Hand-over note after the visit to the regional water utility.

They need an enclosed diesel generator set to keep pumping stations running when the mains fail. With our dealers' orders I count 400 a year.

**Output.** 500 kW standby at 0.8 power factor, 277/480 V, three-phase, 60 Hz. Their downstream breakers need at least 2.5 times rated current for 10 s to clear a fault.

**Fuel.** 18 hours at full load, carried on the unit. Local rules want any leak held on board, with room for 110% of the fuel store.

**Size and lifting.** The pads allow 5.3 m of length and the access roads 2.45 m of width. On the lorry the unit may stand 3.4 m high, with whatever it is shipped on. The site crane lifts 8.5 t.

**Site.** Outdoors, unattended, in driving rain and up to 40 °C. Noise at full load is to stay under 95 dB(A) at 7 m. Fitters work from both long sides, and they want every access door to stay open in wind.

**Connections.** Conduits rise out of the pad near one end, in a field 300 mm along the unit by 1200 mm across it. Each phase has two 500 kcmil cables with NEMA two-hole lugs (14.3 mm holes at 44.45 mm). The site also gives us 240 V at 25 A and a remote start contact.

**Money.** Works cost at most $80,000, with no more than $50,000 of new tooling for the whole product.

**Our shop.** We are sheet-metal workers and generator builders with our own winding shop. We have no press for large panels, and certified welders are the bottleneck, while fitters are easier to find.

The designer's answer:

**What the load asks of engine and fuel**

At 0.8 power factor, 500 kW is 625 kVA, so each line carries 625,000 / (√3 × 480) = 752 A. I allow 27 kW for alternator losses and 19 kW for the fan, so the shaft must give about 546 kW. A bought six-cylinder engine of 563 kW at 1800 rpm covers that, and four poles at that speed give 60 Hz. Its peak torque is 563,000 / 188.5 = 2987 N m.

At 0.2 kg/kWh and 0.84 kg/L the engine burns 546 × 0.2 / 0.84 = 130 L/h. Eighteen hours is 2340 L that the pump can actually reach.

**Where 2340 litres can go**

Engine, alternator, radiator and their air paths already take nearly 4.8 m. A tank at one end, 1.75 m wide and 2 m high, adds 0.67 m before its second wall. That makes 5.45 m, which is over the pad, and it stands in the cooling air. A tank along one side, 4.3 m long and 2 m high, adds 0.27 m plus walls. That passes 2.45 m and shuts off one row of doors. So the fuel goes underneath, and the tank becomes the base of the product.

The inner tank is 3475 × 1740 × 545 inside, or 3.30 m³. It lies in a welded basin of 3760 × 1822 × 605, or 4.14 m³. The basin's sides are 5 mm channels with ribs. They carry everything above, take the lifting eyes and bolt to the pad.

Nine tubes of 50 × 25 × 3 span the basin under the inner tank. Full, it weighs about 3.6 t, or 4 kN a tube. A tube alone would see 4000 × 1822 / 8 / 3200 mm³ = 285 MPa, above the yield of S235. I therefore stand the seven baffles directly over seven of the tubes, and the two ends over the others, so that plates 545 deep do the bending.

With fuel the product weighs about 7.66 + 2.77 = 10.4 t. The crane takes 8.5 t, so it is lifted empty.

**Keeping 30 Hz out of the tank**

Engine and alternator are bolted into one unit of about 3.4 t on six soft mounts of 2 kN/mm. Its bounce is √(12×10⁶ / 3400) / 2π = 9.5 Hz on a rigid skid, well under the 30 Hz of running speed. Bolting the engine hard to the skid would save the mounts, but would send that shaking into a welded fuel tank.

The skid, folded from 6 mm plate, stands on six stiff mounts of 16 kN/mm. I estimate its own mode near 50 Hz, still to be tested. About 4.5 t rests there, or 7.4 kN a mount, 44 mm from the rail's web. On a 100 mm strip of 6 mm flange that is 540 MPa, so a welded stiffener stands in the rail by each mount.

**An alternator that can feed a fault**

A regulator fed from the output terminals loses its supply in a short circuit, just when the breakers need current. I put a small permanent-magnet generator on the shaft's end to feed the regulator. That feeds a brushless exciter, and six rotating diodes feed the poles.

The alternator has one bearing. Three spring-steel discs, 1.2 mm each, join its shaft to the flywheel. Two bearings would need a separate coupling and alignment at assembly. Eight M20 bolts clamp the discs to the hub: 8 × 180 kN × 0.12 × 0.078 m is about 13 kN m by friction, over four times peak torque.

We make the cores from electrical steel laminations and wind them ourselves. The drive-end adaptor and end bracket are sand-cast iron, because they combine spigots, air windows and a bearing seat in shapes that would take much welding. The frame is rolled plate, and its rings are machined true to the stator after welding.

Line and load bars are 50 × 10 copper: 1.5 A/mm², and 2.1 across a lug hole. The load bars end 438 mm above the breaker box's floor, which gives the stiff site cables room to bend. The plate they pass is aluminium, so that no steel rings a single phase. The tank has an opening of 340 × 1280 for the conduits.

**A house without a frame**

Pressed doors and panels would be stiff and quick to fit, but their dies would use up the tooling money and we have no press for them. A welded frame with cladding would load the welders. So posts, headers and panels are folded from 2 mm DC01, powder coated, screwed to each other and bolted to the tank's flange. They are their own frame. Stainless would last longer, but coated mild steel serves the cost. Flanges stop about 5 mm short of the corners, so the panels fold without corner welds. The drip rails are sawn from an aluminium extrusion.

Each side has three doors of 919 × 1590. They swing to 178° and a hook catches them at about 170°.

**Air in, heat and exhaust out**

Radiator and charge cooler shed 290 + 125 = 415 kW. With 11 m³/s the air warms by 415 / (11 × 1.15) = 33 K. It enters under a louvred hood and is pushed out through the far end. The inlet screen has 2.2 m² of slots in its main fields, and the outlet 1.24 m², or 8.9 m/s. The outlet screen is slotted only in front of the radiator's duct, so that little hot air can return to the fan.

The silencer hangs inside, out of the rain. A round one with the section I need would be 589 mm across. It would lift the roof by 269 mm and leave 50 mm of the height limit. A flat oval of 920 × 320 does the same job. Gas leaves at 57 m/s, and I estimate 6 kPa of back pressure. Between its straps the hot shell grows 1212 × 12×10⁻⁶ × 480 = 7 mm, so one strap is fixed and the other has slots with 9 mm of travel each way.

**What we buy, and how it goes together**

We buy the engine, radiator, fan, mounts, batteries, breaker, latches, hinges, hoses and tank fittings.

1. Weld the basin's floor, tubes and sides. Lower in the tested inner tank, then close the ends and deck.
2. Weld the skid. Build the alternator whole and bolt it to the engine through the adaptor's windows.
3. Lower the pair on the skid; add radiator, guards and boxes. Lower the whole set on the tank, then wire it.
4. Bolt up walls and doors, then lower on the roof with the silencer already hanging in it.

**Check against the brief**

- 500 kW, 480 V, 60 Hz: the engine has 17 kW in hand by calculation; to be tested at full load.
- 2.5 times rated current for 10 s: to be tested. The pilot generator keeps the regulator fed, but the field current that 1880 A needs, and what the exciter can give, have to be worked out first.
- 18 hours: met. Between the pick-up and the high-level float lie about 2800 L, or 21 hours.
- 110% containment: met for the tank, about 122% after the steel inside the basin. Any leak held on board: missed above the deck, where fuel from a leaking hose would run out through the scuppers in both ends. The scuppers must give way to drains that pass rain but shut on fuel, with an overflow from the deck into the basin, set lower than the 10 mm curb round the conduit opening; whether they keep up with driving rain has to be tested.
- Length 5.3 m: met, 4.775 m. Width 2.45 m: met, 2.184 m over the lifting eyes.
- Height 3.4 m: met, 3.08 m on its timber blocks with the rain cap shut.
- 8.5 t crane: met at 7.66 t dry, which leaves 0.84 t for oil, coolant and lifting gear (all to be weighed before the first lift), but only with the tank empty.
- 40 °C: to be tested. The radiator is rated for 50 °C, but louvres and screens may cost the fan 100 to 140 Pa, so its flow at that loss must first be read from its curve.
- Rain: to be tested.
- 95 dB(A): to be tested. Doors and walls are lined with foam, but the air openings have no sound baffles, and must get them if the set proves too loud.
- Work from both sides: met, three doors a side. Doors held open: missed for the middle pair. Each middle door hooks to its neighbour, and only while that one is shut. It needs a locking stay of its own, whose strength has to be worked out from the wind on the open door. The outer doors hook to the walls, but whether those hooks hold in wind isn't shown and needs the same sum.
- Conduit field: the deck's opening takes it, but a skid member crosses 170 mm above nearly half of that opening, so the site cables' bends there have to be drawn out, and the member moved if they don't fit. Lugs: the bars' holes match, but each bar has one pad, so a phase's two lugs must share its bolts; whether one fits in the 50 mm behind the bar, with its clearance to the steel, is still to be worked out. Site supply and start contact: both have terminals in the control box.
- $80,000 and $50,000: not costed. Coated mild steel and folded panels serve them, but parts, hours and tooling have to be added up before release.
- 400 a year: not shown. The welding hours per set have to be set against the certified welders we have.

Two more points stay open. Coolant is filled through a hatch in the roof, so someone must climb up. That must end: coolant has to be pumped in from the ground through the coolant drain union in the outlet sill, and the top tank needs a vent cock and a level reading within reach of a doorway. The model that follows shows neither this change nor the two in the list above, and all three must be in it before the first set is released. Rain that gets past the cap gathers in a drip leg that has to be emptied by hand. It holds about 0.4 L, and nobody is there to empty it, so it needs a drain pipe to the outside. That isn't in the model yet either, and is also due before release.

design.py (build123d, millimetres) builds the pieces and their assembly, and ends with product, the parts list, where each made piece names the folder of its shop programs. Its other words: bodies: what moves as one, the first standing still; joins: how the copies of a body hold; joints: a tree, each at 0 in the pose drawn; stops: copies that meet at the end of a range; couples: gears, screws, belts and cables; order: each copy with the way it comes from, and how far; show: about six seconds of the product at work; stands: false if it is held, hung or bolted down; mounted: what a wall, door or bench holds; yearly: how many are made in a year; spec: the ratings, loads, sizes and flows of such a product; drives: what moves each axis; harnesses: wires and cables with their ends, holds and runs, cut to length. Part 1 of 8:

FILE: design.py
"""Enclosed 500 kW standby diesel generator set on a double-wall base tank."""

from collections import defaultdict
from math import atan2, cos, degrees, hypot, radians, sin, sqrt, tan

from build123d import *


def about(middle, size):
    return middle - size / 2, middle + size / 2


def row(middle, pitch, count):
    return [middle + pitch * (i - (count - 1) / 2) for i in range(count)]


def grid(us, vs):
    return [(u, v) for u in us for v in vs]


def circle(diameter, count, start=0):
    return [(diameter / 2 * cos(radians(start + 360 * i / count)), diameter / 2 * sin(radians(start + 360 * i / count))) for i in range(count)]


# Sizes

X, Y, Z = Vector(1, 0, 0), Vector(0, 1, 0), Vector(0, 0, 1)
SIDES = (-1, 1)  # near, far

# Sheet metal and fastenings
SHEET, RELIEF = 2, 4.5  # 14 gauge; a flange stops this far short of a corner
BEND = {2: 2, 3: 3, 4: 4, 5: 5, 6: 8, 12: 20}  # thickness: inside radius
LONG_BEND = 3  # inside radius of the full-length folds in walls and roof
PITCH = {4: 0.7, 5: 0.8, 6: 1, 8: 1.25, 10: 1.5, 12: 1.75, 16: 2, 20: 2.5, 22: 1.5, 30: 2}
CLEAR = {4: 4.5, 4.8: 5.5, 5: 5.5, 6: 6.6, 6.3: 7, 8: 9, 10: 11, 12: 13.5, 16: 17.5, 20: 22}
PILOT = {4.8: 3.8, 6.3: 5, 8: 6.4}  # for thread-forming screws
HEADS = {5: (8, 5.4, 11.8), 6: (10, 6.6, 14.2), 6.3: (10, 6, 13.5), 8: (13, 8.1, 18), 10: (15, 9.2, 22.3), 12: (16, 11.5, 26.6), 16: (21, 14.4, 35)}  # flats, height, flange
RIVET_D, RIVET_HOLE = 4.8, 5
LEAD_IN, PRESS, SHRINK = 1.5, 0.05, 0.09  # interference of what is pressed on cold, and of what goes on warm
WELD_GAP = 0.1  # round a tube that is welded into its hole, or at its ends between two plates

# Base tank
LENGTH, HALF = 4330, 1016
TANK_Z, TANK_T, TANK_FLANGE = (80, 725), 5, 100
BASIN_HALF = HALF - TANK_FLANGE - TANK_T
RIB_X, RIB_T, SNIPE = (530, 845, 1480, 1605, 1795, 2110, 2710, 2855, 3355, 3665), 8, 12
EYE_X, EYE_T, EYE_REACH, EYE_HOLE, EYE_Z = (315, LENGTH - 315), 15, 76, 60, 570
BLOCK_X, BLOCK_L, BLOCK_W, BLOCK_H, BLOCK_BEVEL, BLOCK_PILOT = (270, 1535, LENGTH - 270), 300, 140, TANK_Z[0], 30, 9
ANCHOR_X, ANCHOR_INSET, ANCHOR_HOLE = (*BLOCK_X, LENGTH - BLOCK_X[1]), 45, 18
FLOOR_Z, DECK_Z, BULKHEAD_X = 100, 710, 560  # upper faces
STUB_UP, CURB_W, CURB_T = ((200, 540), (-640, 640)), 30, 10  # the site's cables rise here, inside a curb
SCUPPER, SCUPPER_Y = (60, 8), row(0, 840, 3)  # the deck drains through both ends
SPACER, SPACER_W, SPACER_WALL, SPACER_L = 25, 50, 3, 2 * (BASIN_HALF - WELD_GAP)  # they span from web to web, and carry the full tank
SPACER_HOLE, SPACER_HOLES = 16, grid(about(0, 1000), [SPACER / 2])  # a leak runs through them to its switch
INNER_X, INNER_HALF, INNER_Z = (780, 4280), 875, (FLOOR_Z + SPACER, DECK_Z - TANK_T - SPACER)  # 3280 litres
BEAM_X, BEAM_W, BEAM_H, BEAM_L, BEAM_T = (745, 2085, 3460), 80, 88, 1790, 6
BAFFLE_X = [BEAM_X[1] + i * (BEAM_X[2] - BEAM_X[1]) / 3 for i in range(-2, 5)]  # two of them stand under beams
BAFFLE_T, BAFFLE_FLANGE, PLUG_WELD_D, PLUG_WELD_Y, END_INSET = 3, 44, 14, row(0, 125, 13), 10
NECK_D, NECK_WALL, NECK_PITCH, NECK_H, NECK_THREAD, NECK_CHAMFER = 60.3, 5.5, 2.209, 100, 24, 2.5  # 2 inch NPT
RELIEF_D, RELIEF_WALL, RELIEF_PITCH, RELIEF_H, CAP_DEPTH = 141.3, 6.6, 3.175, 230, 18  # 5 inch NPT, as UL 142 asks for 12 m2 of wetted wall
RELIEF_TUBE, RELIEF_TUBE_WALL, NECK_TURNED = 150, 10, 32  # turned down to the pipe's size for its thread
NECK_PLAY, NECK_COLLAR_W = 8, 22  # the deck clears each neck of the inner tank, and a loose collar closes the gap
VENT_X, VENT_HEAD_X, VENT_PLAY, ELBOW_LEG = 4190, 4460, 5, {NECK_D: 57, RELIEF_D: 114}  # all vents end outside the outlet end; ASME B16.3 elbows
TANK_PORTS = {"fill": (1250, 820), "gauge": (1100, 820), "level": (950, 820), "supply": (2330, 820), "return": (3070, 820), "vent": (VENT_X, 0)}
LEAK_PORT, TANK_RELIEF, BASIN_RELIEF, FLOAT_HEAD = (630, 820), (VENT_X, 580), (VENT_X, 820), 36
BEAM_PLATE, BEAM_PLATE_T, SKID_MOUNT_Y = (210, 110), 12, 712
MOUNT_H, MOUNT_BASE, MOUNT_BASE_T, MOUNT_CENTRES, MOUNT_TAP, MOUNT_STUD = 45, (200, 100), 5, 160, 28, 22
SET_MOUNT_RATE, SKID_MOUNT_RATE = 2, 16

# Walls. Depths count inward from the outer face. The far wall mirrors the near one
WALL_Z, WALL_FOOT, WALL_RETURN, CORNER_FLANGE = (TANK_Z[1], 2930), 60, 38, 70
BAY_W, POST_W = 934, 130
BAY_X = row(2216, BAY_W + POST_W, 3)
POST_X = [x + (BAY_W + POST_W) / 2 for x in BAY_X[:2]]
INLET_PANEL, OUTLET_PANEL = (0, BAY_X[0] - BAY_W / 2), (BAY_X[2] + BAY_W / 2, LENGTH)
JAMB, LIP, LINING_T = 40, 32, 20
DOOR_W, DOOR_H, DOOR_DEPTH, DOOR_Z, DOOR_GAP, DOOR_SWING = 919, 1590, 32, 1540, 5, 178
DOOR_HANDS = (1, 1, -1)  # 1: hinged at its inlet edge
DOOR_X, HEADER_Z = (DOOR_GAP, DOOR_GAP + DOOR_W), DOOR_Z + DOOR_H / 2 + DOOR_GAP
SEAL_W, SEAL_T, STIFFENER = 24, 12, (110, 70, 22)  # over the lips, over the hat, depth
HINGE_Z, HINGE_L, HINGE_D, HINGE_OUT, HINGE_PIN = about(0, 1340), 105, 14, 8, 6
LATCH_X, LATCH_Z, LATCH_D, LATCH_CUP, LATCH_NOSE, LATCH_HEEL, LATCH_T, LATCH_CAM = DOOR_X[1] - 84, about(0, 1030), 120, 84, 76, 53, 5, 74
CAM_Y, CAM_W, CAM_RAMP, CAM_SQUARE = (JAMB + SHEET, JAMB + SHEET + 6), 34, (10, 5.6), 8
RETAINER_PLATE, HOOK_L, HOOK_BAR, HOOK_PIVOT, HOOK_SWING, KEEPER_SLOT = (46, 76), 95, 26, (-9, 5), 105, 12
HINGE_PITCH, HOOK_REACH = BAY_W + POST_W, HOOK_L - HOOK_PIVOT[0] - HINGE_OUT
RETAINER_R = (HINGE_PITCH**2 - HOOK_REACH**2) / (2 * HINGE_PITCH)  # on every door, from its hinge: a raised hook's bar and its keeper swing on one circle
WALL_HOOK_R, KEEPER_R = sqrt(RETAINER_R**2 - HOOK_REACH**2), hypot(RETAINER_R, HOOK_REACH)
DOOR_HELD = 180 - degrees(atan2(HOOK_REACH, (WALL_HOOK_R + RETAINER_R) / 2))
RETAINER_H = HINGE_OUT + (RETAINER_R - RETAINER_PLATE[0] / 2) * sin(radians(90 - DOOR_SWING / 2))  # the halves meet when a door is wide open
DRIP_L, DRIP_SCREW_Z, DRIP_FACE, DRIP_EDGE = 3232, 2386, [(-26, 2338), (-26, 2352), (0, 2371), (0, 2398)], 0.5
HEADER_SCREW_X, STOP_AT = row(0, 367, 3), (215, 2388)
STOP_HOLE, STOP_TRAVEL, STOP_NECK, STOP_DEPTH = 22.5, 5, 13, 47  # IEC 60947-5-1

# Roof
EAVE_Z, RIDGE_Z, SKIRT_Z, KICK = 3030, 3050, 2893, (9, 13)
ROOF_X, ROOF_SCREW_Z = (0, 1948, 4140, 4565), 2912
SPLICE_W, SPLICE_PITCH, STRIP_W, ROOF_RIVET_Y = 90, 36, 64, row(0, 360, 6)
SEAM_W = 4  # the joint between two sheets is filled with sealant, which also beds the strip over it
HATCH_D, HATCH_HOLE, HATCH_FLANGE, HATCH_T, HATCH_DEPTH, HATCH_PITCH = 250, 266, 310, 5, 12, 4  # over the radiator's cap
PANEL_SCREW_X = (*row(325, 220, 3), *row(4045, 224, 3), 4492)
BOW_X, BOW_T, BOW_W, BOW_Z, BOW_BOLT_Z = (720, 1330, ROOF_X[1], 2550, 3160, 3715), 4, 76, 2940, 2968

# Inlet hood and outlet end
HOOD_HALF, HOOD_FOOT, HOOD_FLANGE = 975, 915, 37
HOOD_TOP = [(-2, 3000), (-45, 2960), (-45, 2680), (-210, 2530), (-210, 2500)]
HOOD_SCREW_Z, HOOD_EAR_Z, HOOD_EAR_TOP = (*row(1808, 290, 7), 2860), 2960, 2978
LOUVRE_AT, LOUVRE_Z, LOUVRE_RIVET_SLOPE, LOUVRE_RIVETS, TAB = -156, row(1745, 290, 6), 70, 190, 32
LOUVRE_W, LOUVRE_SLOPE, LOUVRE_LIP, LOUVRE_HOOK = 235, 45, 20, 25  # throats of 185, and 5 m/s in them; the hook turns the rain back
LOUVRE_EDGE, LOUVRE_TAB_EDGE = (-187, HOOD_FOOT - LOUVRE_Z[0]), 11  # the blade's lower bend; metal round a rivet
SILL_TOP, SCREEN_TOP, SCREEN_HALF = 915, 2560, 972
SCREEN_SLOT, SCREEN_STEP, SCREEN_FIELD, END_SCREEN_T = (295, 16), (310, 20), (6, 26), 3  # three such fields: 2.2 m2 open
OUTLET_SLOT, OUTLET_STEP, OUTLET_FIELD = (197, 25), (207, 29), (6, 14)  # three such fields: 1.24 m2 open
SCREEN_FLANGE, SCREEN_BAND, GABLE_SLOT_Z, GABLE_SLOT_ROWS = 35, 16, 2665, 8  # a rib stands on the band between two fields
SCREEN_RIB_L, SCREEN_RIB_H, SCREEN_RIB_T, SCREEN_RIB_TAPER, SCREEN_RIB_TOE = 1880, 70, 5, 220, 15
CHEEK_Z, CHEEK_SLOT = (2555, 2660), (11, 50)
CHEEK_SLOTS = grid(row(4446, 22, 9), row(2784, 62, 3)) + grid(row(4446, 22, 9)[:4], [2660])
DEFLECTOR_BOLTS = ((4135, 2845), (4290, 2620))

# Skid
SKID_X, SKID_HALF, SKID_Z, SKID_T, SKID_FLANGE = (190, 4054), 762, (855, 1080), 6, 90
SLING_HOLE, SLING_AT, TOW_HOLE, TOW_AT = 120, grid((1525, 3405), [960]), 20, grid((785, 863, 3522, 3600), (968, 1046))
MEMBER_X = {"rear": 290, "pedestal": BEAM_X[0], "alternator": 1400, "flywheel": BEAM_X[1], "front": 3300, "radiator": 3950}
MEMBER_W, MEMBER_Z, MOUNT_Y, FOOT_T = 160, (880, 1000), 370, 20
RAIL_STIFFENER_W, RAIL_STIFFENER_OFFSET = 80, 28  # one stands in the rail over each mount, beside its bolt
CHANNEL_X, CHANNEL_SECTION, CHANNEL_SLOT = (625, 3595), [(-722, 70), (-748, 70), (-748, 0), (-682, 0)], (12, 7)
BATTERY, BATTERY_X, BATTERY_POSTS = (330, 172, 220), about(0, 370), ((-125, 19.5), (125, 17.9))  # group 31
TRAY_Y, TRAY_Z, TRAY_H, TRAY_T, TRAY_LIP, BATTERY_STOP = -520, 895, 60, 3, 36, (150, 30)

# Engine: x counts from the flywheel housing's face, z from the crankshaft
CRANK_X, CRANK_Z, RPM = 2010, 1430, 1800
HOUSING_BORE, HOUSING_BOLTS, HOUSING_R = 511.2, circle(530.2, 12, 15), 290  # SAE 1 housing
RECESS_D, RECESS_X, DISC_BOLTS = 466.7, 25.4, circle(438.15, 8, 22.5)  # SAE 14 flywheel
ENGINE_X, GEAR_CASE_END, JOURNAL_D, CYLINDER_PITCH = (170, 1250), 1320, 130, 168
CYLINDER_X, BULKHEADS_X = row(750, CYLINDER_PITCH, 6), row(750, CYLINDER_PITCH, 5)
PAN_RAIL_Z, SKIRT_HALF, BLOCK_HALF, HEAD_X, HEAD_Z, HEAD_HALF, ROCKER_TOP = -170, 215, 175, 235, (450, 605), 180, 750
OIL_COOLER, OIL_COOLER_Y, GALLERY_Z = ((275, 1060), (160, 375)), -222, 352
FAN_Z, FAN_D, FAN_FACE, FAN_BOLTS, FAN_NECK_R, SPINDLE_X = 360, 1040, 1600, circle(90, 6), 60, (1374, 1460)
SWAY, DAMPER_WHEEL_X, DAMPER_WHEEL_D = 20, (1362, 1402), 320  # the guards stand on the skid, this far clear of the engine on its mounts
BELT_X, BELT_T, CRANK_PULLEY, FAN_PULLEY = about(1439, 12 * 3.56), 5, 200, 280  # twelve PK ribs (ISO 9981)
DYNAMO_AT, DYNAMO_BELT_X, DYNAMO_DRIVE, DYNAMO_PULLEY, DYNAMO_SHAFT = (-340, 410), (1381, 1403), 200, 70, 22
IDLER_D, IDLER_PIN, IDLER_ARM, IDLER_BOSS, IDLERS = 76, 20, 90, 64, {"Fan": (BELT_X, (-205, 195)), "Charging": (DYNAMO_BELT_X, (-205, 270))}  # each on its belt's slack span
TURBO_AT, SNOUT_X, VOLUTE_X, VOLUTE_R, VOLUTE_D, BEARING_HOUSING_X, TURBINE_X = (-330, 690), 478, 566, 112, (58, 100), 628, (715, 825)
MANIFOLD_AT, MANIFOLD_D, EXHAUST_X, EXHAUST_TOP, EXHAUST_D = (-250, 495), 68, 980, 900, 150
INTAKE_D, INTAKE_L, INTAKE_SLOPE, HUMP_X = 170, 385, 7, 420  # the tube rises to the bend of the hump hose
CLEANER_X, CLEANER_Y, CLEANER_D, CLEANER_SEAT = -360, (-430, 170), 400, 500  # it lies across the set, and its element draws out toward the far doors
SADDLE_X, SADDLE_Y, CLEANER_BAND_Y = about(CLEANER_X, 310), (-260, 40), (-225, 5)
CHARGE_Y, CHARGE_Z, CHARGE_STEP, CHARGE_X, CHARGE_BENDS, CHARGE_D, CHARGE_WALL, CHARGE_RADIUS = 540, 950, 100, (790, 1670), (260, 600), 100, 3, 250
HOSE_BEAD, HOSE_BEAD_AT, T_BOLT_W = 2, 5, 19  # each charge air hose is clamped behind a bead (SAE J1231)
HOSE_WALL, HOSE_LAP, HOSE_GAP, CLIP_W, COOLANT_D, COOLANT_X = 6, 40, 40, 14, 64, 1710
THERMOSTAT_X, TOP_HOSE_Y, TOP_HOSE_Z, TOP_HOSE_SLOPE = 1040, -225, (703, 1022), 43  # heights at the engine and at the radiator
WATER_PUMP_AT, WATER_INLET, BOTTOM_HOSE_Y, BOTTOM_HOSE_Z = (-250, 95), (1010, -300, -70), -480, (-345, -304)
TOP_HOSE_WAY = Vector(cos(radians(TOP_HOSE_SLOPE)), 0, sin(radians(TOP_HOSE_SLOPE)))
WATER_OUTLET = Vector(THERMOSTAT_X, TOP_HOSE_Y, TOP_HOSE_Z[0]) + TOP_HOSE_WAY * 85
COOLANT_WAYS = {  # from the engine's stub to the radiator's
    "Top hose": [WATER_OUTLET, *((x, TOP_HOSE_Y, TOP_HOSE_Z[1]) for x in (THERMOSTAT_X + (TOP_HOSE_Z[1] - TOP_HOSE_Z[0]) / tan(radians(TOP_HOSE_SLOPE)), COOLANT_X))],
    "Bottom hose": [
        WATER_INLET, (*WATER_INLET[:2], BOTTOM_HOSE_Z[0]), *((x, BOTTOM_HOSE_Y, z) for xs, z in zip(((1150, 1470), (1610, COOLANT_X)), BOTTOM_HOSE_Z) for x in xs),
    ],
}
FILL_D, FILL_TOP, FILL_AT, FILL_CLIP_Z, FILL_BRANCH = 25, (-400, 1020), (1298, -445), (135, 540), (1195, BOTTOM_HOSE_Y, -275)
FILL_WAY = [(COOLANT_X, *FILL_TOP), (1375, *FILL_TOP), (*FILL_AT, 600), (*FILL_AT, 85), (*FILL_BRANCH[:2], -195), FILL_BRANCH]  # from the radiator's top tank to the pump's suction
STARTER_AT, SOLENOID_RISE, RELAY_RISE, OIL_FILTER, COOLANT_FILTER, FUEL_FILTER = (-310, -35), 100, 158, (690, -315, 190), (1143, -300, 44), (820, 300, 200)
BRACKET_X, BRACKET_T, BRACKET_SPOTS, GUSSET_T = (10, 138), 12, grid((50, 100), (-75, 35)), 8
BEARER, FRONT_BOLT_Y = (110, 840), 150
HEATER_X, HEATER_Y, HEATER_Z, HEATER_D, HEATER_POST = 2168, -615, (1200, 1572), 64, (110, 80, 450)

# Radiator and guards, about the fan's axis
RADIATOR_X, RADIATOR_HALF, RADIATOR_H, CORE_HALF = (3780, 3980), 660, 1410, 620
RADIATOR_SIDE_X, RADIATOR_SIDE_T, SHROUD_X, DUCT_L, DUCT_FLANGE, DUCT_SEAL_T = (3725, 4035), 4, 3685, 330, 20, 15.5
RADIATOR_FOOT, RADIATOR_FOOT_T, RADIATOR_FOOT_SPOTS = ((3665, 4050), (-750, -660)), 12, grid((3695, 3765, 3995), [-720])  # against the thrust of the charge air
FILLER_AT, FILLER_H = (3910, -300), 235
GUARD_DEPTH, GUARD_HALF, GUARD_FOOT = 185, 560, 32
GUARD_MESH, GUARD_WEB, GUARD_BORDER = 26, 4, 14  # a square grid, three quarters open, 120 or more from all that turns (ISO 13857)
GUARD_SLOT, GUARD_SLOTS = 7, 3  # where blades, belts or wheels come closer, each square is parted into slots that pass no finger
FAN_SLOT_BAND, WHEEL_SLOT_BAND, DYNAMO_SLOT_FOOT = about(0, 600), about(0, 390), -130  # beside the blades' tips; over pulley and under damper; up the near belt guard
BELT_GUARD_DEPTH, BELT_GUARD_HALF, BELT_GUARD_DROP, BELT_GUARD_LIP = SHROUD_X - GUARD_DEPTH - CRANK_X - GEAR_CASE_END - SWAY, 405, 160, 90

# Oil and coolant drains: a valve inside, a hose over the front beam, a plugged union in the outlet sill
DRAIN_THREAD, DRAIN_TAP, DRAIN_TAIL, DRAIN_BORE, VALVE_L, VALVE_PLUG, VALVE_PLUG_Z = 22, 16, 18, 13, 52, 20, 32
DRAIN_Y, DRAIN_Z, OIL_DRAIN_AT, COOLANT_DRAIN_X = (460, 340), 812, (400, 195, -440), RADIATOR_X[0] + 30

# Silencer: three chambers
SILENCER_X, SILENCER_Y, SILENCER_L, SILENCER_W, SILENCER_H, SILENCER_PLATE_T = 1780, -130, 1500, 920, 320, 3
JACKET_T, SILENCER_DROP, TAIL_PIPE_D = 25, 50, 200  # air passes between jacket and bows; 57 m/s in the pipes, and 6 kPa of back pressure
SILENCER_Z, PARTITION_X, TRANSFER_X, TAIL_START, TAIL_AT, INLET_TUBE_L = BOW_Z - SILENCER_DROP - SILENCER_H / 2, (500, 1000), (380, 1060), 300, (300, 40), 130
INLET_STAND, LIMBER_D, DRIP_LEG_AT, DRIP_LEG_L, DRIP_HOLE = 70, 40, (1270, 240), 200, 48  # water passes under the baffles into a capped leg, and cannot reach the turbine
STRAP_X, STRAP_W, STRAP_T = (BOW_X[2], BOW_X[4]), 50, 3
BUSH_D, SLIDE_SLOT, SLIDE_PLAY = 14, (32, 14.5), 1  # the strap beside the inlet is fixed; the other slides 7 as the shell heats
THIMBLE_D, THIMBLE_Z, STORM_COLLAR_D = 250, (-20, 8), 300  # the hot stack moves 8 in the roof's thimble
STACK_X, STACK_Y, STACK_Z, ELBOW_R, FLAP_PIVOT = 4400, SILENCER_Y + TAIL_AT[0], 3078, 200, (-TAIL_PIPE_D / 2 - 17, -4)
RAIN_CAP_BAND, STORM_COLLAR_BAND, STORM_COLLAR_FALL = 12, 15, 8
TAIL_PIPE_L, BELLOWS_L, JACKET_END = STACK_X - ELBOW_R - SILENCER_X - TAIL_START, 260, 2320

# Alternator, in the engine's frame: four poles, one bearing, brushless
DRIVE_FACE, FREE_FACE, FRAME_D, FRAME_T = -170, -1120, 716, 8
RING_D, RING_BORE, RING_T, RING_BOLTS, RING_EYE, RING_RECESS = 784, 680, 25, circle(752, 12, 15), 644, 13
END_BOLTS = RING_BOLTS[::2]  # the end bracket carries the rotor on its spigot, and no torque
FRAME_X, SPIGOT_L, SPIGOT_PLAY, CAST_FLANGE_T, CAST_WALL, RIM_INSIDE_R = (FREE_FACE + RING_T, DRIVE_FACE - RING_T), 5, 0.1, 18, 14, 328
ADAPTOR_MOUTH, BARREL_R, WINDOW_X, WINDOW_W, WINDOW_ANGLES = 486, RIM_INSIDE_R + CAST_WALL, (-132, -24), 200, (-45, 0, 45)  # housing and disc bolts go in here
WINDOW_CORNER, WINDOW_FLOOR = 15, RIM_INSIDE_R - 30
SCREEN_T, SCREEN_X, SCREEN_ARC = SHEET, (-137, -16), 140
FOOT_X, FOOT_Y, FOOT_WEB_T, FOOT_WEB_X = about(MEMBER_X["alternator"] - CRANK_X, 300), (290, 420), 15, 230
LUG_X, LUG_T, LUG_HOLE = -560, 20, 50
CORE_X, STATOR_D, STATOR_BORE, AIR_GAP, CORE_BAR = (-800, -300), 664, 450, 3, 20
CORE_BAR_X, CORE_BAR_R = (CORE_X[0] - 30, CORE_X[1] + 30), sqrt((FRAME_D / 2 - FRAME_T) ** 2 - (CORE_BAR / 2) ** 2) - CORE_BAR
STATOR_SLOTS, END_TURNS = (48, 14, 228, 268, 4), (190, 110)  # half-closed slots: count, width, inner and outer radius of the copper, mouth
POLE_W, SHOE_W, SHOE_R, YOKE_R, COIL_W, COIL_R, COIL_EYE = 150, 260, 170, 105, 44, 124, 8
DAMPER_D, DAMPER_R, DAMPER_ANGLES, DAMPER_PLATE_T, DAMPER_X = 10, 208, row(90, 12, 5), 3, (CORE_X[0] - 6, CORE_X[1] + 6)
SUPPORT_D, SUPPORT_Y, SUPPORT_X, WEDGE_L, WEDGE_X = 20, row(0, 45, 3), (CORE_X[0] - 75, CORE_X[1] + 75), 60, about(sum(CORE_X) / 2, 240)
BALANCE_RING_D, BALANCE_RING_T, BALANCE_R, BALANCE_ANGLES = (320, 420), 10, 190, row(45, 15, 3)  # a ring ties the rods at each end, and takes the weights
BALANCE_WEIGHT = (30, 16)  # flats and height; each rotor gets the sizes and the holes that bring it to grade G2.5
COIL_SIDE = POLE_W / 2 + COIL_W
WEDGE_SECTION = [(COIL_SIDE, 128), (COIL_SIDE, SHOE_R), (134, SHOE_R), (SHOE_R, 134), (SHOE_R, COIL_SIDE), (128, COIL_SIDE)]
DISC_T, DISC_COUNT, DISC_BORE, CLAMP_RING_T = 1.2, 3, 60, 8
HUB_D, HUB_BOLTS, HUB_TAP, HUB_END, HUB_FACE = 196, circle(156, 8, 22.5), 40, -70, RECESS_X - DISC_COUNT * DISC_T  # eight M20 10.9 hold 13 kN m by friction
COUPLING_HEADS = {12: (18, 7.5, 24, 3), 20: (30, 12.5, 37, 4)}  # flats and height of the head; diameter and thickness of its hardened washer
BLOWER_D, BLOWER_END, BLOWER_DISC_T, BLOWER_BOSS_R, BLOWER_VANES = 600, -150, 12, 85, 8
VANE_ROOT_R, VANE_TIP_R = 150, BLOWER_D / 2 - 4
AIR_BAFFLE_EYE, AIR_BAFFLE_GAP, AIR_BAFFLE_CONE, AIR_BAFFLE_BEND = 456, 4, (304, 321), 5  # the poles pass through its eye; it runs this close to the vanes
AIR_BAFFLE_SEAT, AIR_BAFFLE_FACE, AIR_BAFFLE_SPOTS = DRIVE_FACE - RING_RECESS, BLOWER_END + 4 - AIR_BAFFLE_GAP - SHEET, circle(662, 4)
EXCITER_X, EXCITER_D, FIELD_D, SMALL_GAP, EXCITER_POLES = (-1050, -990), 260, 380, 1, 14
EXCITER_SLOTS, FIELD_SLOTS = (3 * EXCITER_POLES, 7.5, 103, 127, 3), (EXCITER_POLES, 24, 135, 168, 12)  # the armature has one slot a pole and phase
RECTIFIER_X, RECTIFIER_D, DIODE_PLATE_T, DIODE_PLATE_D = (-1097, -1085), 230, 8, (110, 220)
LEAD_WAY_D, LEAD_WAYS = 20, circle(150, 2)
DIODE_R, DIODE_ANGLES, FIELD_TURNS, ARMATURE_TURNS, PILOT_TURNS = 85, row(90, 40, 3), 34, 22, 14  # end turns stand out this far
DIODE_SPOTS, DIODE_PLATE_SCREWS = [circle(2 * DIODE_R, 1, angle)[0] for angle in DIODE_ANGLES], circle(2 * DIODE_R, 3, 30)[:2]
DIODE_STUD, VARISTOR_R, VARISTOR, VARISTOR_STRAP = 11, 103, (20, 44, 16), (16, 1)
BEARING_X, BEARING_D, BEARING_BORE, BEARING_RACE, END_FLOAT = (-1170, -1135), 150, 70, 95.6, 2  # 6314
CORD_D, CORD_GROOVE, CORD_GROOVE_D = 4, about(sum(BEARING_X) / 2, 5.4), 156.4  # an O-ring keeps the floating outer ring from creeping
PILOT_X, PILOT_HUB_D, MAGNET_D, PILOT_D, PILOT_SLOTS = (-1245, -1205), 100, 120, 190, (12, 14, 64, 82, 4)
BRACKET_WEB_X, BRACKET_END, FIELD_RING_R, PILOT_BOSS_R, BRACKET_TAP = (FREE_FACE - CAST_FLANGE_T - 16, FREE_FACE - 16), -1270, 208, 114, 14
AIR_WINDOW_R, AIR_WINDOW_CORNER, SPOKES, SPOKE_W, GRILLE_D = (220, 320), 15, 8, 40, (420, 660)
GRILLE_PITCH, GRILLE_SLOTS, TONGUE_PITCH, TONGUE_SLOTS, GRILLE_WEB = 2.5, 15, 4.5, 13, 2.5  # pitches in degrees; no slot passes a finger (IP2X)
HAND_HOLE_R, HAND_HOLE_W, HAND_HOLE_ARC, TONGUE_W, TONGUE_R = 151, 48, 42, 180, 126  # a spanner reaches the diodes here; two tongues of the grille cover them
HUB_SEAT, CORE_SEAT, EXCITER_SEAT, RECTIFIER_SEAT, PILOT_SEAT = 110, 140, 90, 85, 50
CIRCLIPS = {BEARING_BORE: (BEARING_X[0], 67, 80), RECTIFIER_SEAT: (RECTIFIER_X[0], 82, 88.8)}  # face, groove and outside diameter
CIRCLIP_SLOT, CIRCLIP_T = 2.65, 2.5
SET_SCREW_L, SET_SCREW_SINK = 16, 5
HUB_KEY, CORE_KEY = (28, 16, 140, -68), (36, 20, 200, -550)  # width, height, length, middle; DIN 6885
SHAFT_START, DISC_PLAY = RECESS_X + 4, 0.03
SHAFT_STEPS = [  # where each step ends, its diameter, and whether it is a ground seat
    (HUB_FACE - 4, DISC_BORE - DISC_PLAY, True),  # the spigot that centres the coupling discs
    (BLOWER_END, HUB_SEAT + SHRINK, True), (CORE_X[1], 155, False), (CORE_X[0], CORE_SEAT + SHRINK, True), (EXCITER_X[1], 110, False), (RECTIFIER_X[1], EXCITER_SEAT + SHRINK, True),
    (BEARING_X[1], RECTIFIER_SEAT + SHRINK, True), (PILOT_X[1], BEARING_BORE + 0.02, True), (PILOT_X[0] - 3, PILOT_SEAT + PRESS, True),
]
WINDINGS = {
    "stator": {"turns": 6, "wire": 1.8, "strands": 15, "paths": 4, "amps": 752},
    "field": {"turns": 160, "wire": [4.5, 2], "amps": 50},
    "exciter field": {"turns": 400, "wire": 1.0, "amps": 3},
    "exciter rotor": {"turns": 6, "wire": 1.6, "strands": 6, "amps": 70},
    "pilot": {"turns": 46, "wire": 1.4, "amps": 2.5},  # 92 turns a phase, in star: 109 V between leads, 154 V on the regulator's link
}
PHASES, POLE_PITCH, BREAKER_X = ("U", "V", "W"), 70, 1110
LEAD_X, LEAD_Y, LEAD_D, TAIL_D, TAIL_Z = row(BREAKER_X - CRANK_X, POLE_PITCH, 3), 60, 26, 18, (310, 335)
LEAD_BOW, LEAD_BOW_Z, LEAD_BEND = 55, (470, 570, 680, 780), 100  # slack for the set's movement on its rubber mounts
COLLAR_X, COLLAR_HALF, COLLAR_T, COLLAR_TOP, LEAD_SEAL_T = about(LEAD_X[1], 220), 140, 3, 412, 12
SEAL_OUTSIDE, SEAL_INSIDE = (-120, 120, -150, 150, 10), (-98, 98, -129, 129, 6)

# Breaker box on the near side, and control box on the far side. Depths count from the cover's face
BOX_X, BOX_HALF, BOX_Z, BOX_DEPTH, BOX_FLANGE, PEDESTAL_T = 1000, 380, (1430, 2375), 282, 26, 3
PEDESTAL_WINDOWS, PEDESTAL_HOLES = {"Breaker": ((-220, 280), (1190, 1350)), "Control": (about(0, 560), (1230, 1405))}, grid(about(0, 55), [1110])
BREAKER_BOX_FOOT, COVER_CORNER, COVER_WINDOW, RECESS_DEPTH = 1365, 8, ((-230, 250), (1925, 2280)), 146
COVER_LOUVRE, LOUVRE_STEP, LOUVRE_FIELD = (92, 16, 7), (115, 32), (6, 5)
COVER_LOUVRES = grid(row(0, LOUVRE_STEP[0], LOUVRE_FIELD[0]), row(1548, LOUVRE_STEP[1], LOUVRE_FIELD[1]))
BEAD, BEAD_Z, BEAD_CORNER = (600, 16, 3), 1722, 6
SPARE_HOLES = [(-10, 1810), (290, 2215), (290, 2000), (0, 1565), *grid(about(10, 260), [2295])]  # for a second breaker and its fittings
RECESS_HOLES = grid([-85], about(2118, 95)) + grid([-60], about(2118, 120))
COVER_PLUG, SIDE_PLUG, SIDE_HOLES = (-330, 1660), (145, 1640), grid(row(130, 80, 3), [1440])
GLANDS, GLAND_HOLE, SIDE_GLAND, TRIP_HOLE = grid(row(0, 220, 3), [210]), 40, (210, 2320), (-40, 2060)
CABLE_WAY, CABLE_PLATE_LAP, CABLE_PLATE_T, EARTH_GLAND = ((-160, 250), (76, 250)), 22, 3, (-290, 190)  # under the four bars, with room for ten M40 glands
CONTROL_DOOR, CONTROL_DOOR_LAP, WELD_HINGE_D, WELD_HINGE_L = ((-345, 275), (1500, 2270)), 20, 12, 80  # it swings out through the enclosure's doorway
CONTROL_DOOR_SWING = 90 + 2 * degrees(atan2(WELD_HINGE_D / 2, BOX_HALF + CONTROL_DOOR[0][0] - WELD_HINGE_D / 2))  # until it meets the box's edge
BREAKER, BREAKER_Z, BREAKER_NOSE, BREAKER_PAD, TOGGLE_PIVOT, TOGGLE_THROW = (210, 130, 320), 2120, (206, 24, 230), 142, (-135, -22), 32
BAR_W, BAR_T, BAR_BEND, BAR_Z, BAR_PAST, INSULATOR_H, INSULATOR_TAP = 50, 10, 15, 2325, 17, 50, 17.5  # 1.5 A/mm2
BAR_Y, BAR_FOOT_Z, LOAD_POST_Z, NEUTRAL_X = BOX_DEPTH - SKID_HALF - INSULATOR_H - BAR_T, 1805, 1922, 900  # 365 under a lug, for two 500 kcmil (NEC 312.6)
LINE_SCREW_Z, LOAD_SCREW_Z = BREAKER_Z + BREAKER_PAD, BREAKER_Z - BREAKER_PAD
PAD_HOLE, CABLE_PAD = 14.3, grid([0], row(BAR_FOOT_Z + 40, 44.45, 2))  # NEMA two-hole pad
LUG_Y, PALM_T, TAP_Y, BRIDGE_Y, CT_Y, CT = 105, 7, -215, -250, (-410, -345, -410), (84, 30, 56)
FUSE_W, FUSE_Y, FUSE_H, FUSE_FOOT_T = 20, (12, 72), 24, 2  # a fuse sits on each line bar, ahead of its sensing wire
BAR_WASHER_D, BAR_WASHER_T, SPRING_WASHER_D, WASHERS_H = 26, 2, 23, 4.5  # a flat washer on the copper, and a conical one (DIN 6796) on that
STAR_X, EARTH_BAR, EARTH_X, EARTH_Z = (NEUTRAL_X - BAR_W / 2, BREAKER_X + POLE_PITCH + BAR_W / 2), (180, 5, 30), -250, 1620
TROUGH_X, TROUGH_FLOOR, BRIDGE_T, BRIDGE_LEG = (840, 1260), CRANK_Z + COLLAR_TOP + 8, 6, 60
CLEAT, CLEAT_T, CLEAT_NOTCH = (250, 150), 6, LEAD_D + 20  # it keeps the leads apart and lets them sway
PLATE_HALF, PLATE_Z, PLATE_Y, PILLAR_H, PILLAR_SHANK, BOARD_T = 320, (1500, 2200), 262, 12, 5.5, 1.6
CONTROL_BOARD, REGULATOR_BOARD = ((-130, 1870), (220, 160)), ((60, 2090), (160, 120))  # middle and size
SHIELD_X, SHIELD_Z, SHIELD_DEPTH, SHIELD_FOOT = about(REGULATOR_BOARD[0][0], 200), (2000, 2190), 100, 22  # the cover over all that carries 480 V
SHIELD_SLOT, SHIELD_SLOT_X = (12, 88), ((-5, 114), (42, 109))  # below and above: each passes a cable, but no finger (IP2X)
CHARGER_AT, CHARGER, DISPLAY_AT, DISPLAY, COVER_STOP_AT = (190, 1830), (170, 200, 75), (-60, 1900), (240, 160, 40), (180, 2080)
RAIL_Z, RAIL_L, MODULE_W, MODULE_H, TERMINAL_W, TERMINAL_H, TERMINAL_WAYS = 1610, 400, 17.8, 90, 8.2, 56, 8  # IEC 60715, 35 x 7.5
MAINS_BREAKER_X, BATTERY_BREAKER_X, TERMINAL_X = 165, -135, (-45, 70)  # strips: battery, mains

# Small hoses: the bore
SMALL_WALL, SMALL_LAP, DIP_TUBE_Z, HEATER_NIPPLE, HEATER_PORT_Z = 4, 18, INNER_Z[1] + NECK_H + 40, 60, HEATER_Z[0] + 85
ENGINE_STUBS = {  # the mouth, and the way that it faces
    "Fuel supply hose": (Vector(FUEL_FILTER[0], 380, 222), Y), "Fuel return hose": (Vector(1060, 360, 35), Y),
    "Heater outlet hose": (Vector(880, -232, 110), -X), "Heater inlet hose": (Vector(WATER_INLET[0] - 50, -380, 20), -X),
}
SMALL_HOSES = {
    "Fuel supply hose": (18, [(*TANK_PORTS["supply"], z) for z in (DIP_TUBE_Z, 1160)]),
    "Fuel return hose": (18, [(*TANK_PORTS["return"], z) for z in (DIP_TUBE_Z, 1160)]),
    "Heater outlet hose": (22, [(HEATER_X, HEATER_Y, HEATER_Z[1] + HEATER_NIPPLE), (HEATER_X, HEATER_Y, 1730), (2400, -380, 1595), (2580, -232, 1562)]),
    "Heater inlet hose": (22, [(HEATER_X + HEATER_NIPPLE, HEATER_Y, HEATER_PORT_Z), (2330, HEATER_Y, HEATER_PORT_Z), (2490, -480, HEATER_PORT_Z), (2760, -400, 1385)]),
}

# Wiring
SOCKETS = {"Deutsch 2": (11, 16, 14), "Deutsch 3": (15.5, 16, 14), "Deutsch 6": (20, 16, 14), "Mini-Fit 2x2": (9.6, 9.6, 9)}
TIE_H, TIE_FOOT, TIE_BASE, POST_CLAMP_Z, EARTH_STUD_COLLAR = 8, 3, 28, (2, 16), 3


# Features

CUT = Mode.SUBTRACT


def oblong(us, vs, radius=0):
    return [(us[0], vs[0], radius), (us[1], vs[0], radius), (us[1], vs[1], radius), (us[0], vs[1], radius)]


def symmetric(half):
    return [*half, *((-u, *rest) for u, *rest in half[::-1] if u)]


def across(axis, at=0):
    """The sketch plane square to an axis. Its points are (y, z) for X, (x, z) for Y and (x, y) for Z."""
    return Plane.YZ.offset(at) if axis == X else Plane.XZ.offset(-at) if axis == Y else Plane.XY.offset(at)


def outline(corners):
    """A polygon; a third number rounds that corner."""
    with BuildSketch() as sketch:
        Polygon(*[corner[:2] for corner in corners], align=None)
        for u, v, radius in (corner for corner in corners if len(corner) > 2 and corner[2]):
            fillet(sketch.vertices().sort_by_distance((u, v, 0))[0], radius)
    return sketch.sketch


def prism(axis, span, corners, mode=Mode.ADD, spots=((0, 0),)):
    section = outline(corners).face()
    extrude([across(axis, span[0]) * Pos(*spot) * section for spot in spots], amount=span[1] - span[0], dir=axis, mode=mode)


def block(xs, ys, zs, radius=0, mode=Mode.ADD):
    prism(Z, zs, oblong(xs, ys, radius), mode)


def rounds(axis, diameter, span, spots=((0, 0),), bore=0, mode=Mode.ADD):
    with BuildSketch(across(axis, span[0])) as sketch:
        with Locations(*spots):
            Circle(diameter / 2)
            if bore:
                Circle(bore / 2, mode=CUT)
    extrude(sketch.sketch, amount=span[1] - span[0], dir=axis, mode=mode)


def hexagon(flats, span, axis=Z):
    prism(axis, span, circle(flats / cos(radians(30)), 6))


def turned(axis, profile, centre=(0, 0, 0), mode=Mode.ADD):
    """Revolves a profile of (along, radius)."""
    plane = Plane(centre, x_dir=axis, z_dir=Y if axis == Z else Z)
    revolve(plane * outline(profile), Axis(centre, axis), mode=mode)


def beside(path, distance):
    """The parallel of a path, on its left."""
    points = [Vector(*corner[:2]) for corner in path]
    normals = [Z.cross(b - a).normalized() for a, b in zip(points, points[1:])]
    return [tuple(point + (m + n) * distance / (1 + m.dot(n)))[:2] for point, m, n in zip(points, normals[:1] + normals, normals + normals[-1:])]


def fold(axis, span, path, t=SHEET, bend=0):
    """A folded strip. The metal lies on the left of the path; a third number is that bend's inside radius."""
    face, back = [corner[:2] for corner in path], beside(path, t)
    for i in range(1, len(path) - 1):
        a, b, c = (Vector(*corner[:2]) for corner in path[i - 1 : i + 2])
        radius, outside = path[i][2] if len(path[i]) > 2 else bend or BEND[t], (b - a).cross(c - b).Z > 0
        face[i], back[i] = (*face[i], radius + t * outside), (*back[i], radius + t * (not outside))
    prism(axis, span, face + back[::-1])


def inset(span, margin=RELIEF):
    return span[0] + margin, span[1] - margin


def pipe(points, diameter, bend, bore=0, mode=Mode.ADD):
    with BuildLine() as line:
        FilletPolyline(*points, radius=bend)
    with BuildSketch(Plane(points[0], z_dir=Vector(points[1]) - Vector(points[0]))) as section:
        Circle(diameter / 2)
        if bore:
            Circle(bore / 2, mode=CUT)
    sweep(section.sketch, line.wire(), mode=mode)


def bosses(axis, diameter, span, spots, flats, height=8):
    """Cast bosses that stand out to the span's second end, each with a bolt head or a plug on it."""
    rounds(axis, diameter, sorted(span), spots)
    prism(axis, sorted((span[1], span[1] + height * (1 if span[1] > span[0] else -1))), circle(flats / cos(radians(30)), 6), spots=spots)


def hose_ends(points):
    """The mouth of each stub, and the way that it faces."""
    return [(Vector(mouth), (Vector(onward) - Vector(mouth)).normalized()) for mouth, onward in (points[:2], points[:-3:-1])]


def lapped(points, lap):
    first, last = (mouth - way * lap for mouth, way in hose_ends(points))
    return [first, *points[1:-1], last]


def seat(point, way):
    """Where a head bears; its z points out of the work."""
    return Plane(point, z_dir=way).location


def facing(place, way=Z):
    return (place * Pos(way)).position - place.position


def seats(way, at, spots):
    axis = Vector(*map(abs, way))
    return [seat(across(axis, at).from_local_coords(spot), way) for spot in spots]


def on(places, spots, lift=0):
    return [place * spot * Pos(0, 0, lift) for place in places for spot in spots]


def both_sides(near):
    return near + [seat(s.position - 2 * s.position.Y * Y, facing(s) - 2 * facing(s).Y * Y) for s in near]


def drill(spots, diameter, depth=8, point=False):
    """Holes from their seats down; a blind one ends in the drill's point."""
    radius = diameter / 2
    section = Plane.XZ * outline([(0, 0), (radius, 0), (radius, -depth), (0, -depth - 0.6 * radius * point)]).face()
    bit = Solid.revolve(section, 360, Axis.Z)
    add([spot * bit for spot in spots], mode=CUT)


def other_hand(piece):
    with BuildPart() as mirrored:
        mirror(piece, Plane.XZ)
    return mirrored.part


# Hole patterns and stations: tank

NEAR, FAR = Pos(0, -HALF, 0), Pos(0, HALF, 0)
HOME, TURN = Location(), Rot(0, 0, 180)


def along_walls(xs):
    """Stations on both sides, with y pointing inward from the outer face."""
    return [NEAR * Pos(x, 0, 0) for x in xs], [FAR * Pos(x, 0, 0) * TURN for x in xs]


MOUNT_BOLTS = seats(Z, MOUNT_BASE_T, grid(about(0, MOUNT_CENTRES), [0]))
MOUNT_STUDS = on([HOME], MOUNT_BOLTS, -MOUNT_BASE_T)
SKID_MOUNTS = [Pos(x, side * SKID_MOUNT_Y, DECK_Z + BEAM_H + BEAM_PLATE_T) for x in BEAM_X for side in SIDES]
STUB_UP_SPOTS = grid(inset(STUB_UP[0], -CURB_W / 2), about(0, 700))
VENTS = [  # kind, pipe size, and the centre of the elbow on its neck
    (kind, size, Vector(*spot, rim - CAP_DEPTH + ELBOW_LEG[size]))
    for kind, size, spot, rim in (
        ("Normal", NECK_D, TANK_PORTS["vent"], INNER_Z[1] + NECK_H), ("Emergency", RELIEF_D, TANK_RELIEF, INNER_Z[1] + RELIEF_H), ("Emergency", RELIEF_D, BASIN_RELIEF, DECK_Z + RELIEF_H),
    )
]
BEAMS = [Pos(x, 0, DECK_Z) * (TURN if x == BEAM_X[-1] else HOME) for x in BEAM_X]
BEAM_EARTH = Pos(0, -560, BEAM_H)


# Hole patterns and stations: enclosure, as on the near wall

WALL_BOLTS = seats(Z, WALL_Z[0] + SHEET, grid((*inset(INLET_PANEL, 110), *POST_X, *inset(OUTLET_PANEL, 110)), [42]) + grid(BAY_X, [18]))
ROOF_SCREWS = seats(-Y, -SHEET, grid((*PANEL_SCREW_X, *POST_X, *(bay + x for bay in BAY_X for x in HEADER_SCREW_X)), [ROOF_SCREW_Z]))
SPLICE_SCREWS, SPLICE_BOLTS = (seats(-Y, -2 * SHEET, grid(about(ROOF_X[1], SPLICE_PITCH), [z])) for z in (ROOF_SCREW_Z, BOW_BOLT_Z))
BOW_BOLTS = seats(-Y, -SHEET, [(x, BOW_BOLT_Z) for x in BOW_X if x != ROOF_X[1]]) + SPLICE_BOLTS
DRIP_SCREWS = seats(-Y, -SHEET, grid(HEADER_SCREW_X, [DRIP_SCREW_Z]))
HEADER_SPOTS = grid([21], (HEADER_Z + 110, WALL_Z[1] - 110))
HEADER_SCREWS = [spot for side in SIDES for spot in seats(-side * X, side * (BAY_W / 2 - SHEET), HEADER_SPOTS)]
HINGE_SPOTS = grid([18], about(0, 70))
HINGE_SCREWS = [seats(side * X, side * (DOOR_GAP + SHEET), HINGE_SPOTS) for side in SIDES]  # jamb, door
HINGES, LATCHES = [Pos(0, 0, z) for z in HINGE_Z], [Pos(LATCH_X, 0, z) for z in LATCH_Z]
LATCH_RIVETS, CAM_BOLT = seats(-Y, -LATCH_T, circle(106, 4, 45)), seat((0, CAM_Y[1], 0), Y)
RETAINER_RIVETS = seats(-Y, -SHEET, grid(about(0, 26), about(0, 58)))
WALL_RETAINER_X = (INLET_PANEL[1] + DOOR_GAP - WALL_HOOK_R, OUTLET_PANEL[0] - DOOR_GAP + KEEPER_R)
HOOD_SCREWS, HOOD_EAR_SCREWS = (seats(-X, -SHEET, grid([19], heights)) for heights in (HOOD_SCREW_Z, [HOOD_EAR_Z]))
END_SCREW_Z = {"sill": (770, 870), "screen": row((SILL_TOP + SCREEN_TOP) / 2, 490, 4), "gable": (2620, 2790)}
END_SCREWS = {name: seats(-X, 0, grid([CORNER_FLANGE - 13], heights)) for name, heights in END_SCREW_Z.items()}
APRON_SCREWS = seats(X, LENGTH + SHEET, [(19, CHEEK_Z[0] - 20)])

CHEEK_SCREWS = seats(-X, LENGTH - SHEET, grid([30], (2700, 2870)))
DEFLECTOR_SCREWS = seats(-Y, 0, DEFLECTOR_BOLTS)
ENDS, OUTSIDE_STOP = [HOME, Pos(LENGTH, 0, 0) * TURN], NEAR * seats(-Y, 0, [STOP_AT])[0]
LOUVRES = [Pos(LOUVRE_EDGE[0], 0, z + LOUVRE_EDGE[1]) * Rot(0, -LOUVRE_SLOPE, 0) for z in LOUVRE_Z]
LOUVRE_SEATS = on([LOUVRES[0].inverse() * Pos(LOUVRE_AT, 0, LOUVRE_Z[0]) * Rot(0, -LOUVRE_RIVET_SLOPE, 0)], seats(-Y, -HOOD_HALF, grid(about(0, LOUVRE_RIVETS), [0])))
END_SCREENS = {  # the height of the middle field, and the pitch of the fields
    "End screen": ((SILL_TOP + SCREEN_TOP) / 2, SCREEN_STEP[1] * SCREEN_FIELD[1] + SCREEN_BAND), "Outlet screen": (CRANK_Z + FAN_Z, OUTLET_STEP[1] * OUTLET_FIELD[1] + SCREEN_BAND),
}
DEFLECTOR_RUN = DEFLECTOR_SCREWS[1].position - DEFLECTOR_SCREWS[0].position
DEFLECTOR = Pos(DEFLECTOR_SCREWS[0].position + DEFLECTOR_RUN / 2) * Rot(0, degrees(atan2(-DEFLECTOR_RUN.Z, DEFLECTOR_RUN.X)), 0)
ROOF_SECTION = symmetric([(HALF + SHEET + KICK[0], SKIRT_Z - KICK[1]), (HALF + SHEET, SKIRT_Z), (HALF + SHEET, EAVE_Z), (0, RIDGE_Z)])
CAMBER = (RIDGE_Z - EAVE_Z) / (HALF + SHEET)


def ceiling(y):
    return RIDGE_Z - SHEET * hypot(1, CAMBER) - CAMBER * abs(y)


def both_walls(spots):
    return both_sides(on([NEAR], spots))


def on_roof(x, y):
    return seat((x, y, ceiling(y)), (0, CAMBER * y / abs(y), 1)) * Pos(0, 0, SHEET)


SEAM_RIVETS = [on_roof(x, y) * Pos(0, 0, SHEET) for x, y in grid(about(0, SPLICE_PITCH), ROOF_RIVET_Y)]
THIMBLE, HATCH, HATCH_RIVETS = on_roof(STACK_X, STACK_Y), on_roof(*FILLER_AT), seats(Z, HATCH_T, circle((HATCH_HOLE + HATCH_FLANGE) / 2, 4, 45))
ROOF_RIVETS = on([Pos(x, 0, 0) for x in ROOF_X[1:3]], SEAM_RIVETS)
DOORS = {
    f"{wall} door {i + 1}": Plane((x - hand * (BAY_W / 2 - DOOR_GAP), side * HALF, DOOR_Z), x_dir=hand * X, z_dir=-side * hand * Z).location
    for wall, side in zip(("near", "far"), SIDES) for i, (x, hand) in enumerate(zip(BAY_X, DOOR_HANDS))
}


# Hole patterns and stations: skid, engine, radiator and silencer

CRANK, FOOT_Z = Pos(CRANK_X, 0, CRANK_Z), MEMBER_Z[1] + MOUNT_H - CRANK_Z
MEMBERS = {name: Pos(x, 0, MEMBER_Z[1]) for name, x in MEMBER_X.items()}
MEMBER_MOUNTS = [Pos(0, side * MOUNT_Y, 0) * Rot(0, 0, 90) for side in SIDES]
RAIL_BOLTS = on(SKID_MOUNTS, [Pos(0, 0, MOUNT_H + SKID_T)])
RAIL_STIFFENERS = [[Pos(x + way * RAIL_STIFFENER_OFFSET, 0, 0) * turn for turn in (HOME, TURN)] for x, way in zip(BEAM_X, (-1, -1, 1))]  # near and far, clear of the webs' holes
CHANNEL_BOLTS = seats(Z, SKID_Z[1] + SHEET, grid(row(sum(CHANNEL_X) / 2, 950, 4), [-700]))
TRAY_L = MEMBER_X["front"] - MEMBER_X["flywheel"] - MEMBER_W
TRAY, TRAY_HALF = Pos((MEMBER_X["front"] + MEMBER_X["flywheel"]) / 2, TRAY_Y, TRAY_Z), BATTERY[1] / 2 + 0.25
BATTERIES = [TRAY * Pos(x, 0, 0) for x in BATTERY_X]
CLAMP_BOLTS, CLAMP_GRIP = seats(Z, BATTERY[2] + SKID_T, grid([0], about(0, 2 * TRAY_HALF + 42))), BATTERY[2] + SKID_T - TRAY_H + TRAY_T
BRACKET_BOLTS, BRACKET_MIDDLE = seats(Y, HOUSING_R + BRACKET_T, BRACKET_SPOTS), MEMBER_X["flywheel"] - CRANK_X
FRONT_BOLTS = seats(Z, FOOT_Z + FOOT_T + 22, grid([MEMBER_X["front"] - CRANK_X], about(0, 2 * FRONT_BOLT_Y)))
HEATER = Pos(HEATER_X - HEATER_D / 2 - 6, HEATER_Y, MEMBER_Z[1])
HEATER_FOOT_BOLTS, HEATER_BOLTS = seats(Z, SKID_T, grid((-92, -48), [10])), seats(-X, -SKID_T, grid([10], (290, 420)))
OIL_DRAIN, COOLANT_DRAIN = Plane(OIL_DRAIN_AT, x_dir=Z, z_dir=Y).location, Plane((COOLANT_DRAIN_X, DRAIN_Y[1], -RADIATOR_H / 2), x_dir=Y, z_dir=-Z).location
DRAIN_UNIONS = seats(X, LENGTH - SHEET, grid(DRAIN_Y, [DRAIN_Z]))
FILTER_SEATS = [seat(at, -Z) for at in (OIL_FILTER, COOLANT_FILTER, FUEL_FILTER)]
INTAKE = Pos(HUMP_X, *TURBO_AT) * Rot(0, -INTAKE_SLOPE, 0) * Pos(HUMP_X - SNOUT_X - INTAKE_L, 0, 0)  # the tube's lower end, with x along it
SLEEVE_WAY, HUMP_WAY = [(0, 0, 0), (HOSE_GAP, 0, 0)], [(SNOUT_X, *TURBO_AT), (HUMP_X, *TURBO_AT), (INTAKE * Pos(INTAKE_L, 0, 0)).position]
FILL_CLIPS = [CRANK * Pos(*FILL_AT, z) for z in FILL_CLIP_Z]
FILL_CLIP_SCREW = seat((GEAR_CASE_END + SWAY + 20 - FILL_AT[0], -BELT_GUARD_HALF - SHEET - FILL_AT[1], 0), -Y)
FAN_AXIS, HALVES, QUARTERS = Pos(0, 0, CRANK_Z + FAN_Z), [HOME, Rot(180, 0, 0)], [Rot(angle, 0, 0) for angle in range(0, 360, 90)]
RADIATOR_BOLTS = seats(-Y, -RADIATOR_HALF - RADIATOR_SIDE_T, grid(inset(RADIATOR_X, 40), about(0, 1060)))
RADIATOR_FOOT_BOLTS = seats(Z, SKID_Z[1] + RADIATOR_FOOT_T, RADIATOR_FOOT_SPOTS)
SHROUD_SCREWS = seats(-Y, -RADIATOR_HALF - RADIATOR_SIDE_T, grid([RADIATOR_X[0] - 20], row(0, 480, 3)))
DUCT_BOLTS = seats(X, RADIATOR_X[1] + SHEET, grid(about(0, 700), [RADIATOR_HALF - 14]))
GUARD_SCREWS = seats(-X, SHROUD_X - SHEET, grid([100], about(0, 2 * GUARD_HALF + 36)) + grid([GUARD_HALF + 18], about(0, 800)))
BELT_GUARD = FAN_AXIS * Pos(0, 0, -BELT_GUARD_DROP)
BELT_GUARD_SCREWS = seats(-X, SHROUD_X - GUARD_DEPTH - SHEET, grid([BELT_GUARD_HALF + 18], about(0, 2 * BELT_GUARD_DROP)))
SILENCER, STRAPS, STACK = Pos(SILENCER_X, SILENCER_Y, SILENCER_Z), [Pos(x, SILENCER_Y, SILENCER_Z) for x in STRAP_X], Pos(STACK_X, STACK_Y, STACK_Z)
STRAP_BOLTS = seats(-Z, BOW_Z - SILENCER_Z - STRAP_T, grid([0], about(0, SILENCER_W + 100)))
SILENCER_INLET = (CRANK_X + EXHAUST_X - SILENCER_X, TURBO_AT[0] - SILENCER_Y)
DRIP_LEG = seat((*DRIP_LEG_AT, -SILENCER_H / 2), -Z)


def mount_bolts(member, thickness):
    return on([MEMBERS[member]], MEMBER_MOUNTS, MOUNT_H + thickness)


# Hole patterns: alternator and engine

WINDOWS = on(HALVES, [Rot(angle, 0, 0) for angle in WINDOW_ANGLES])
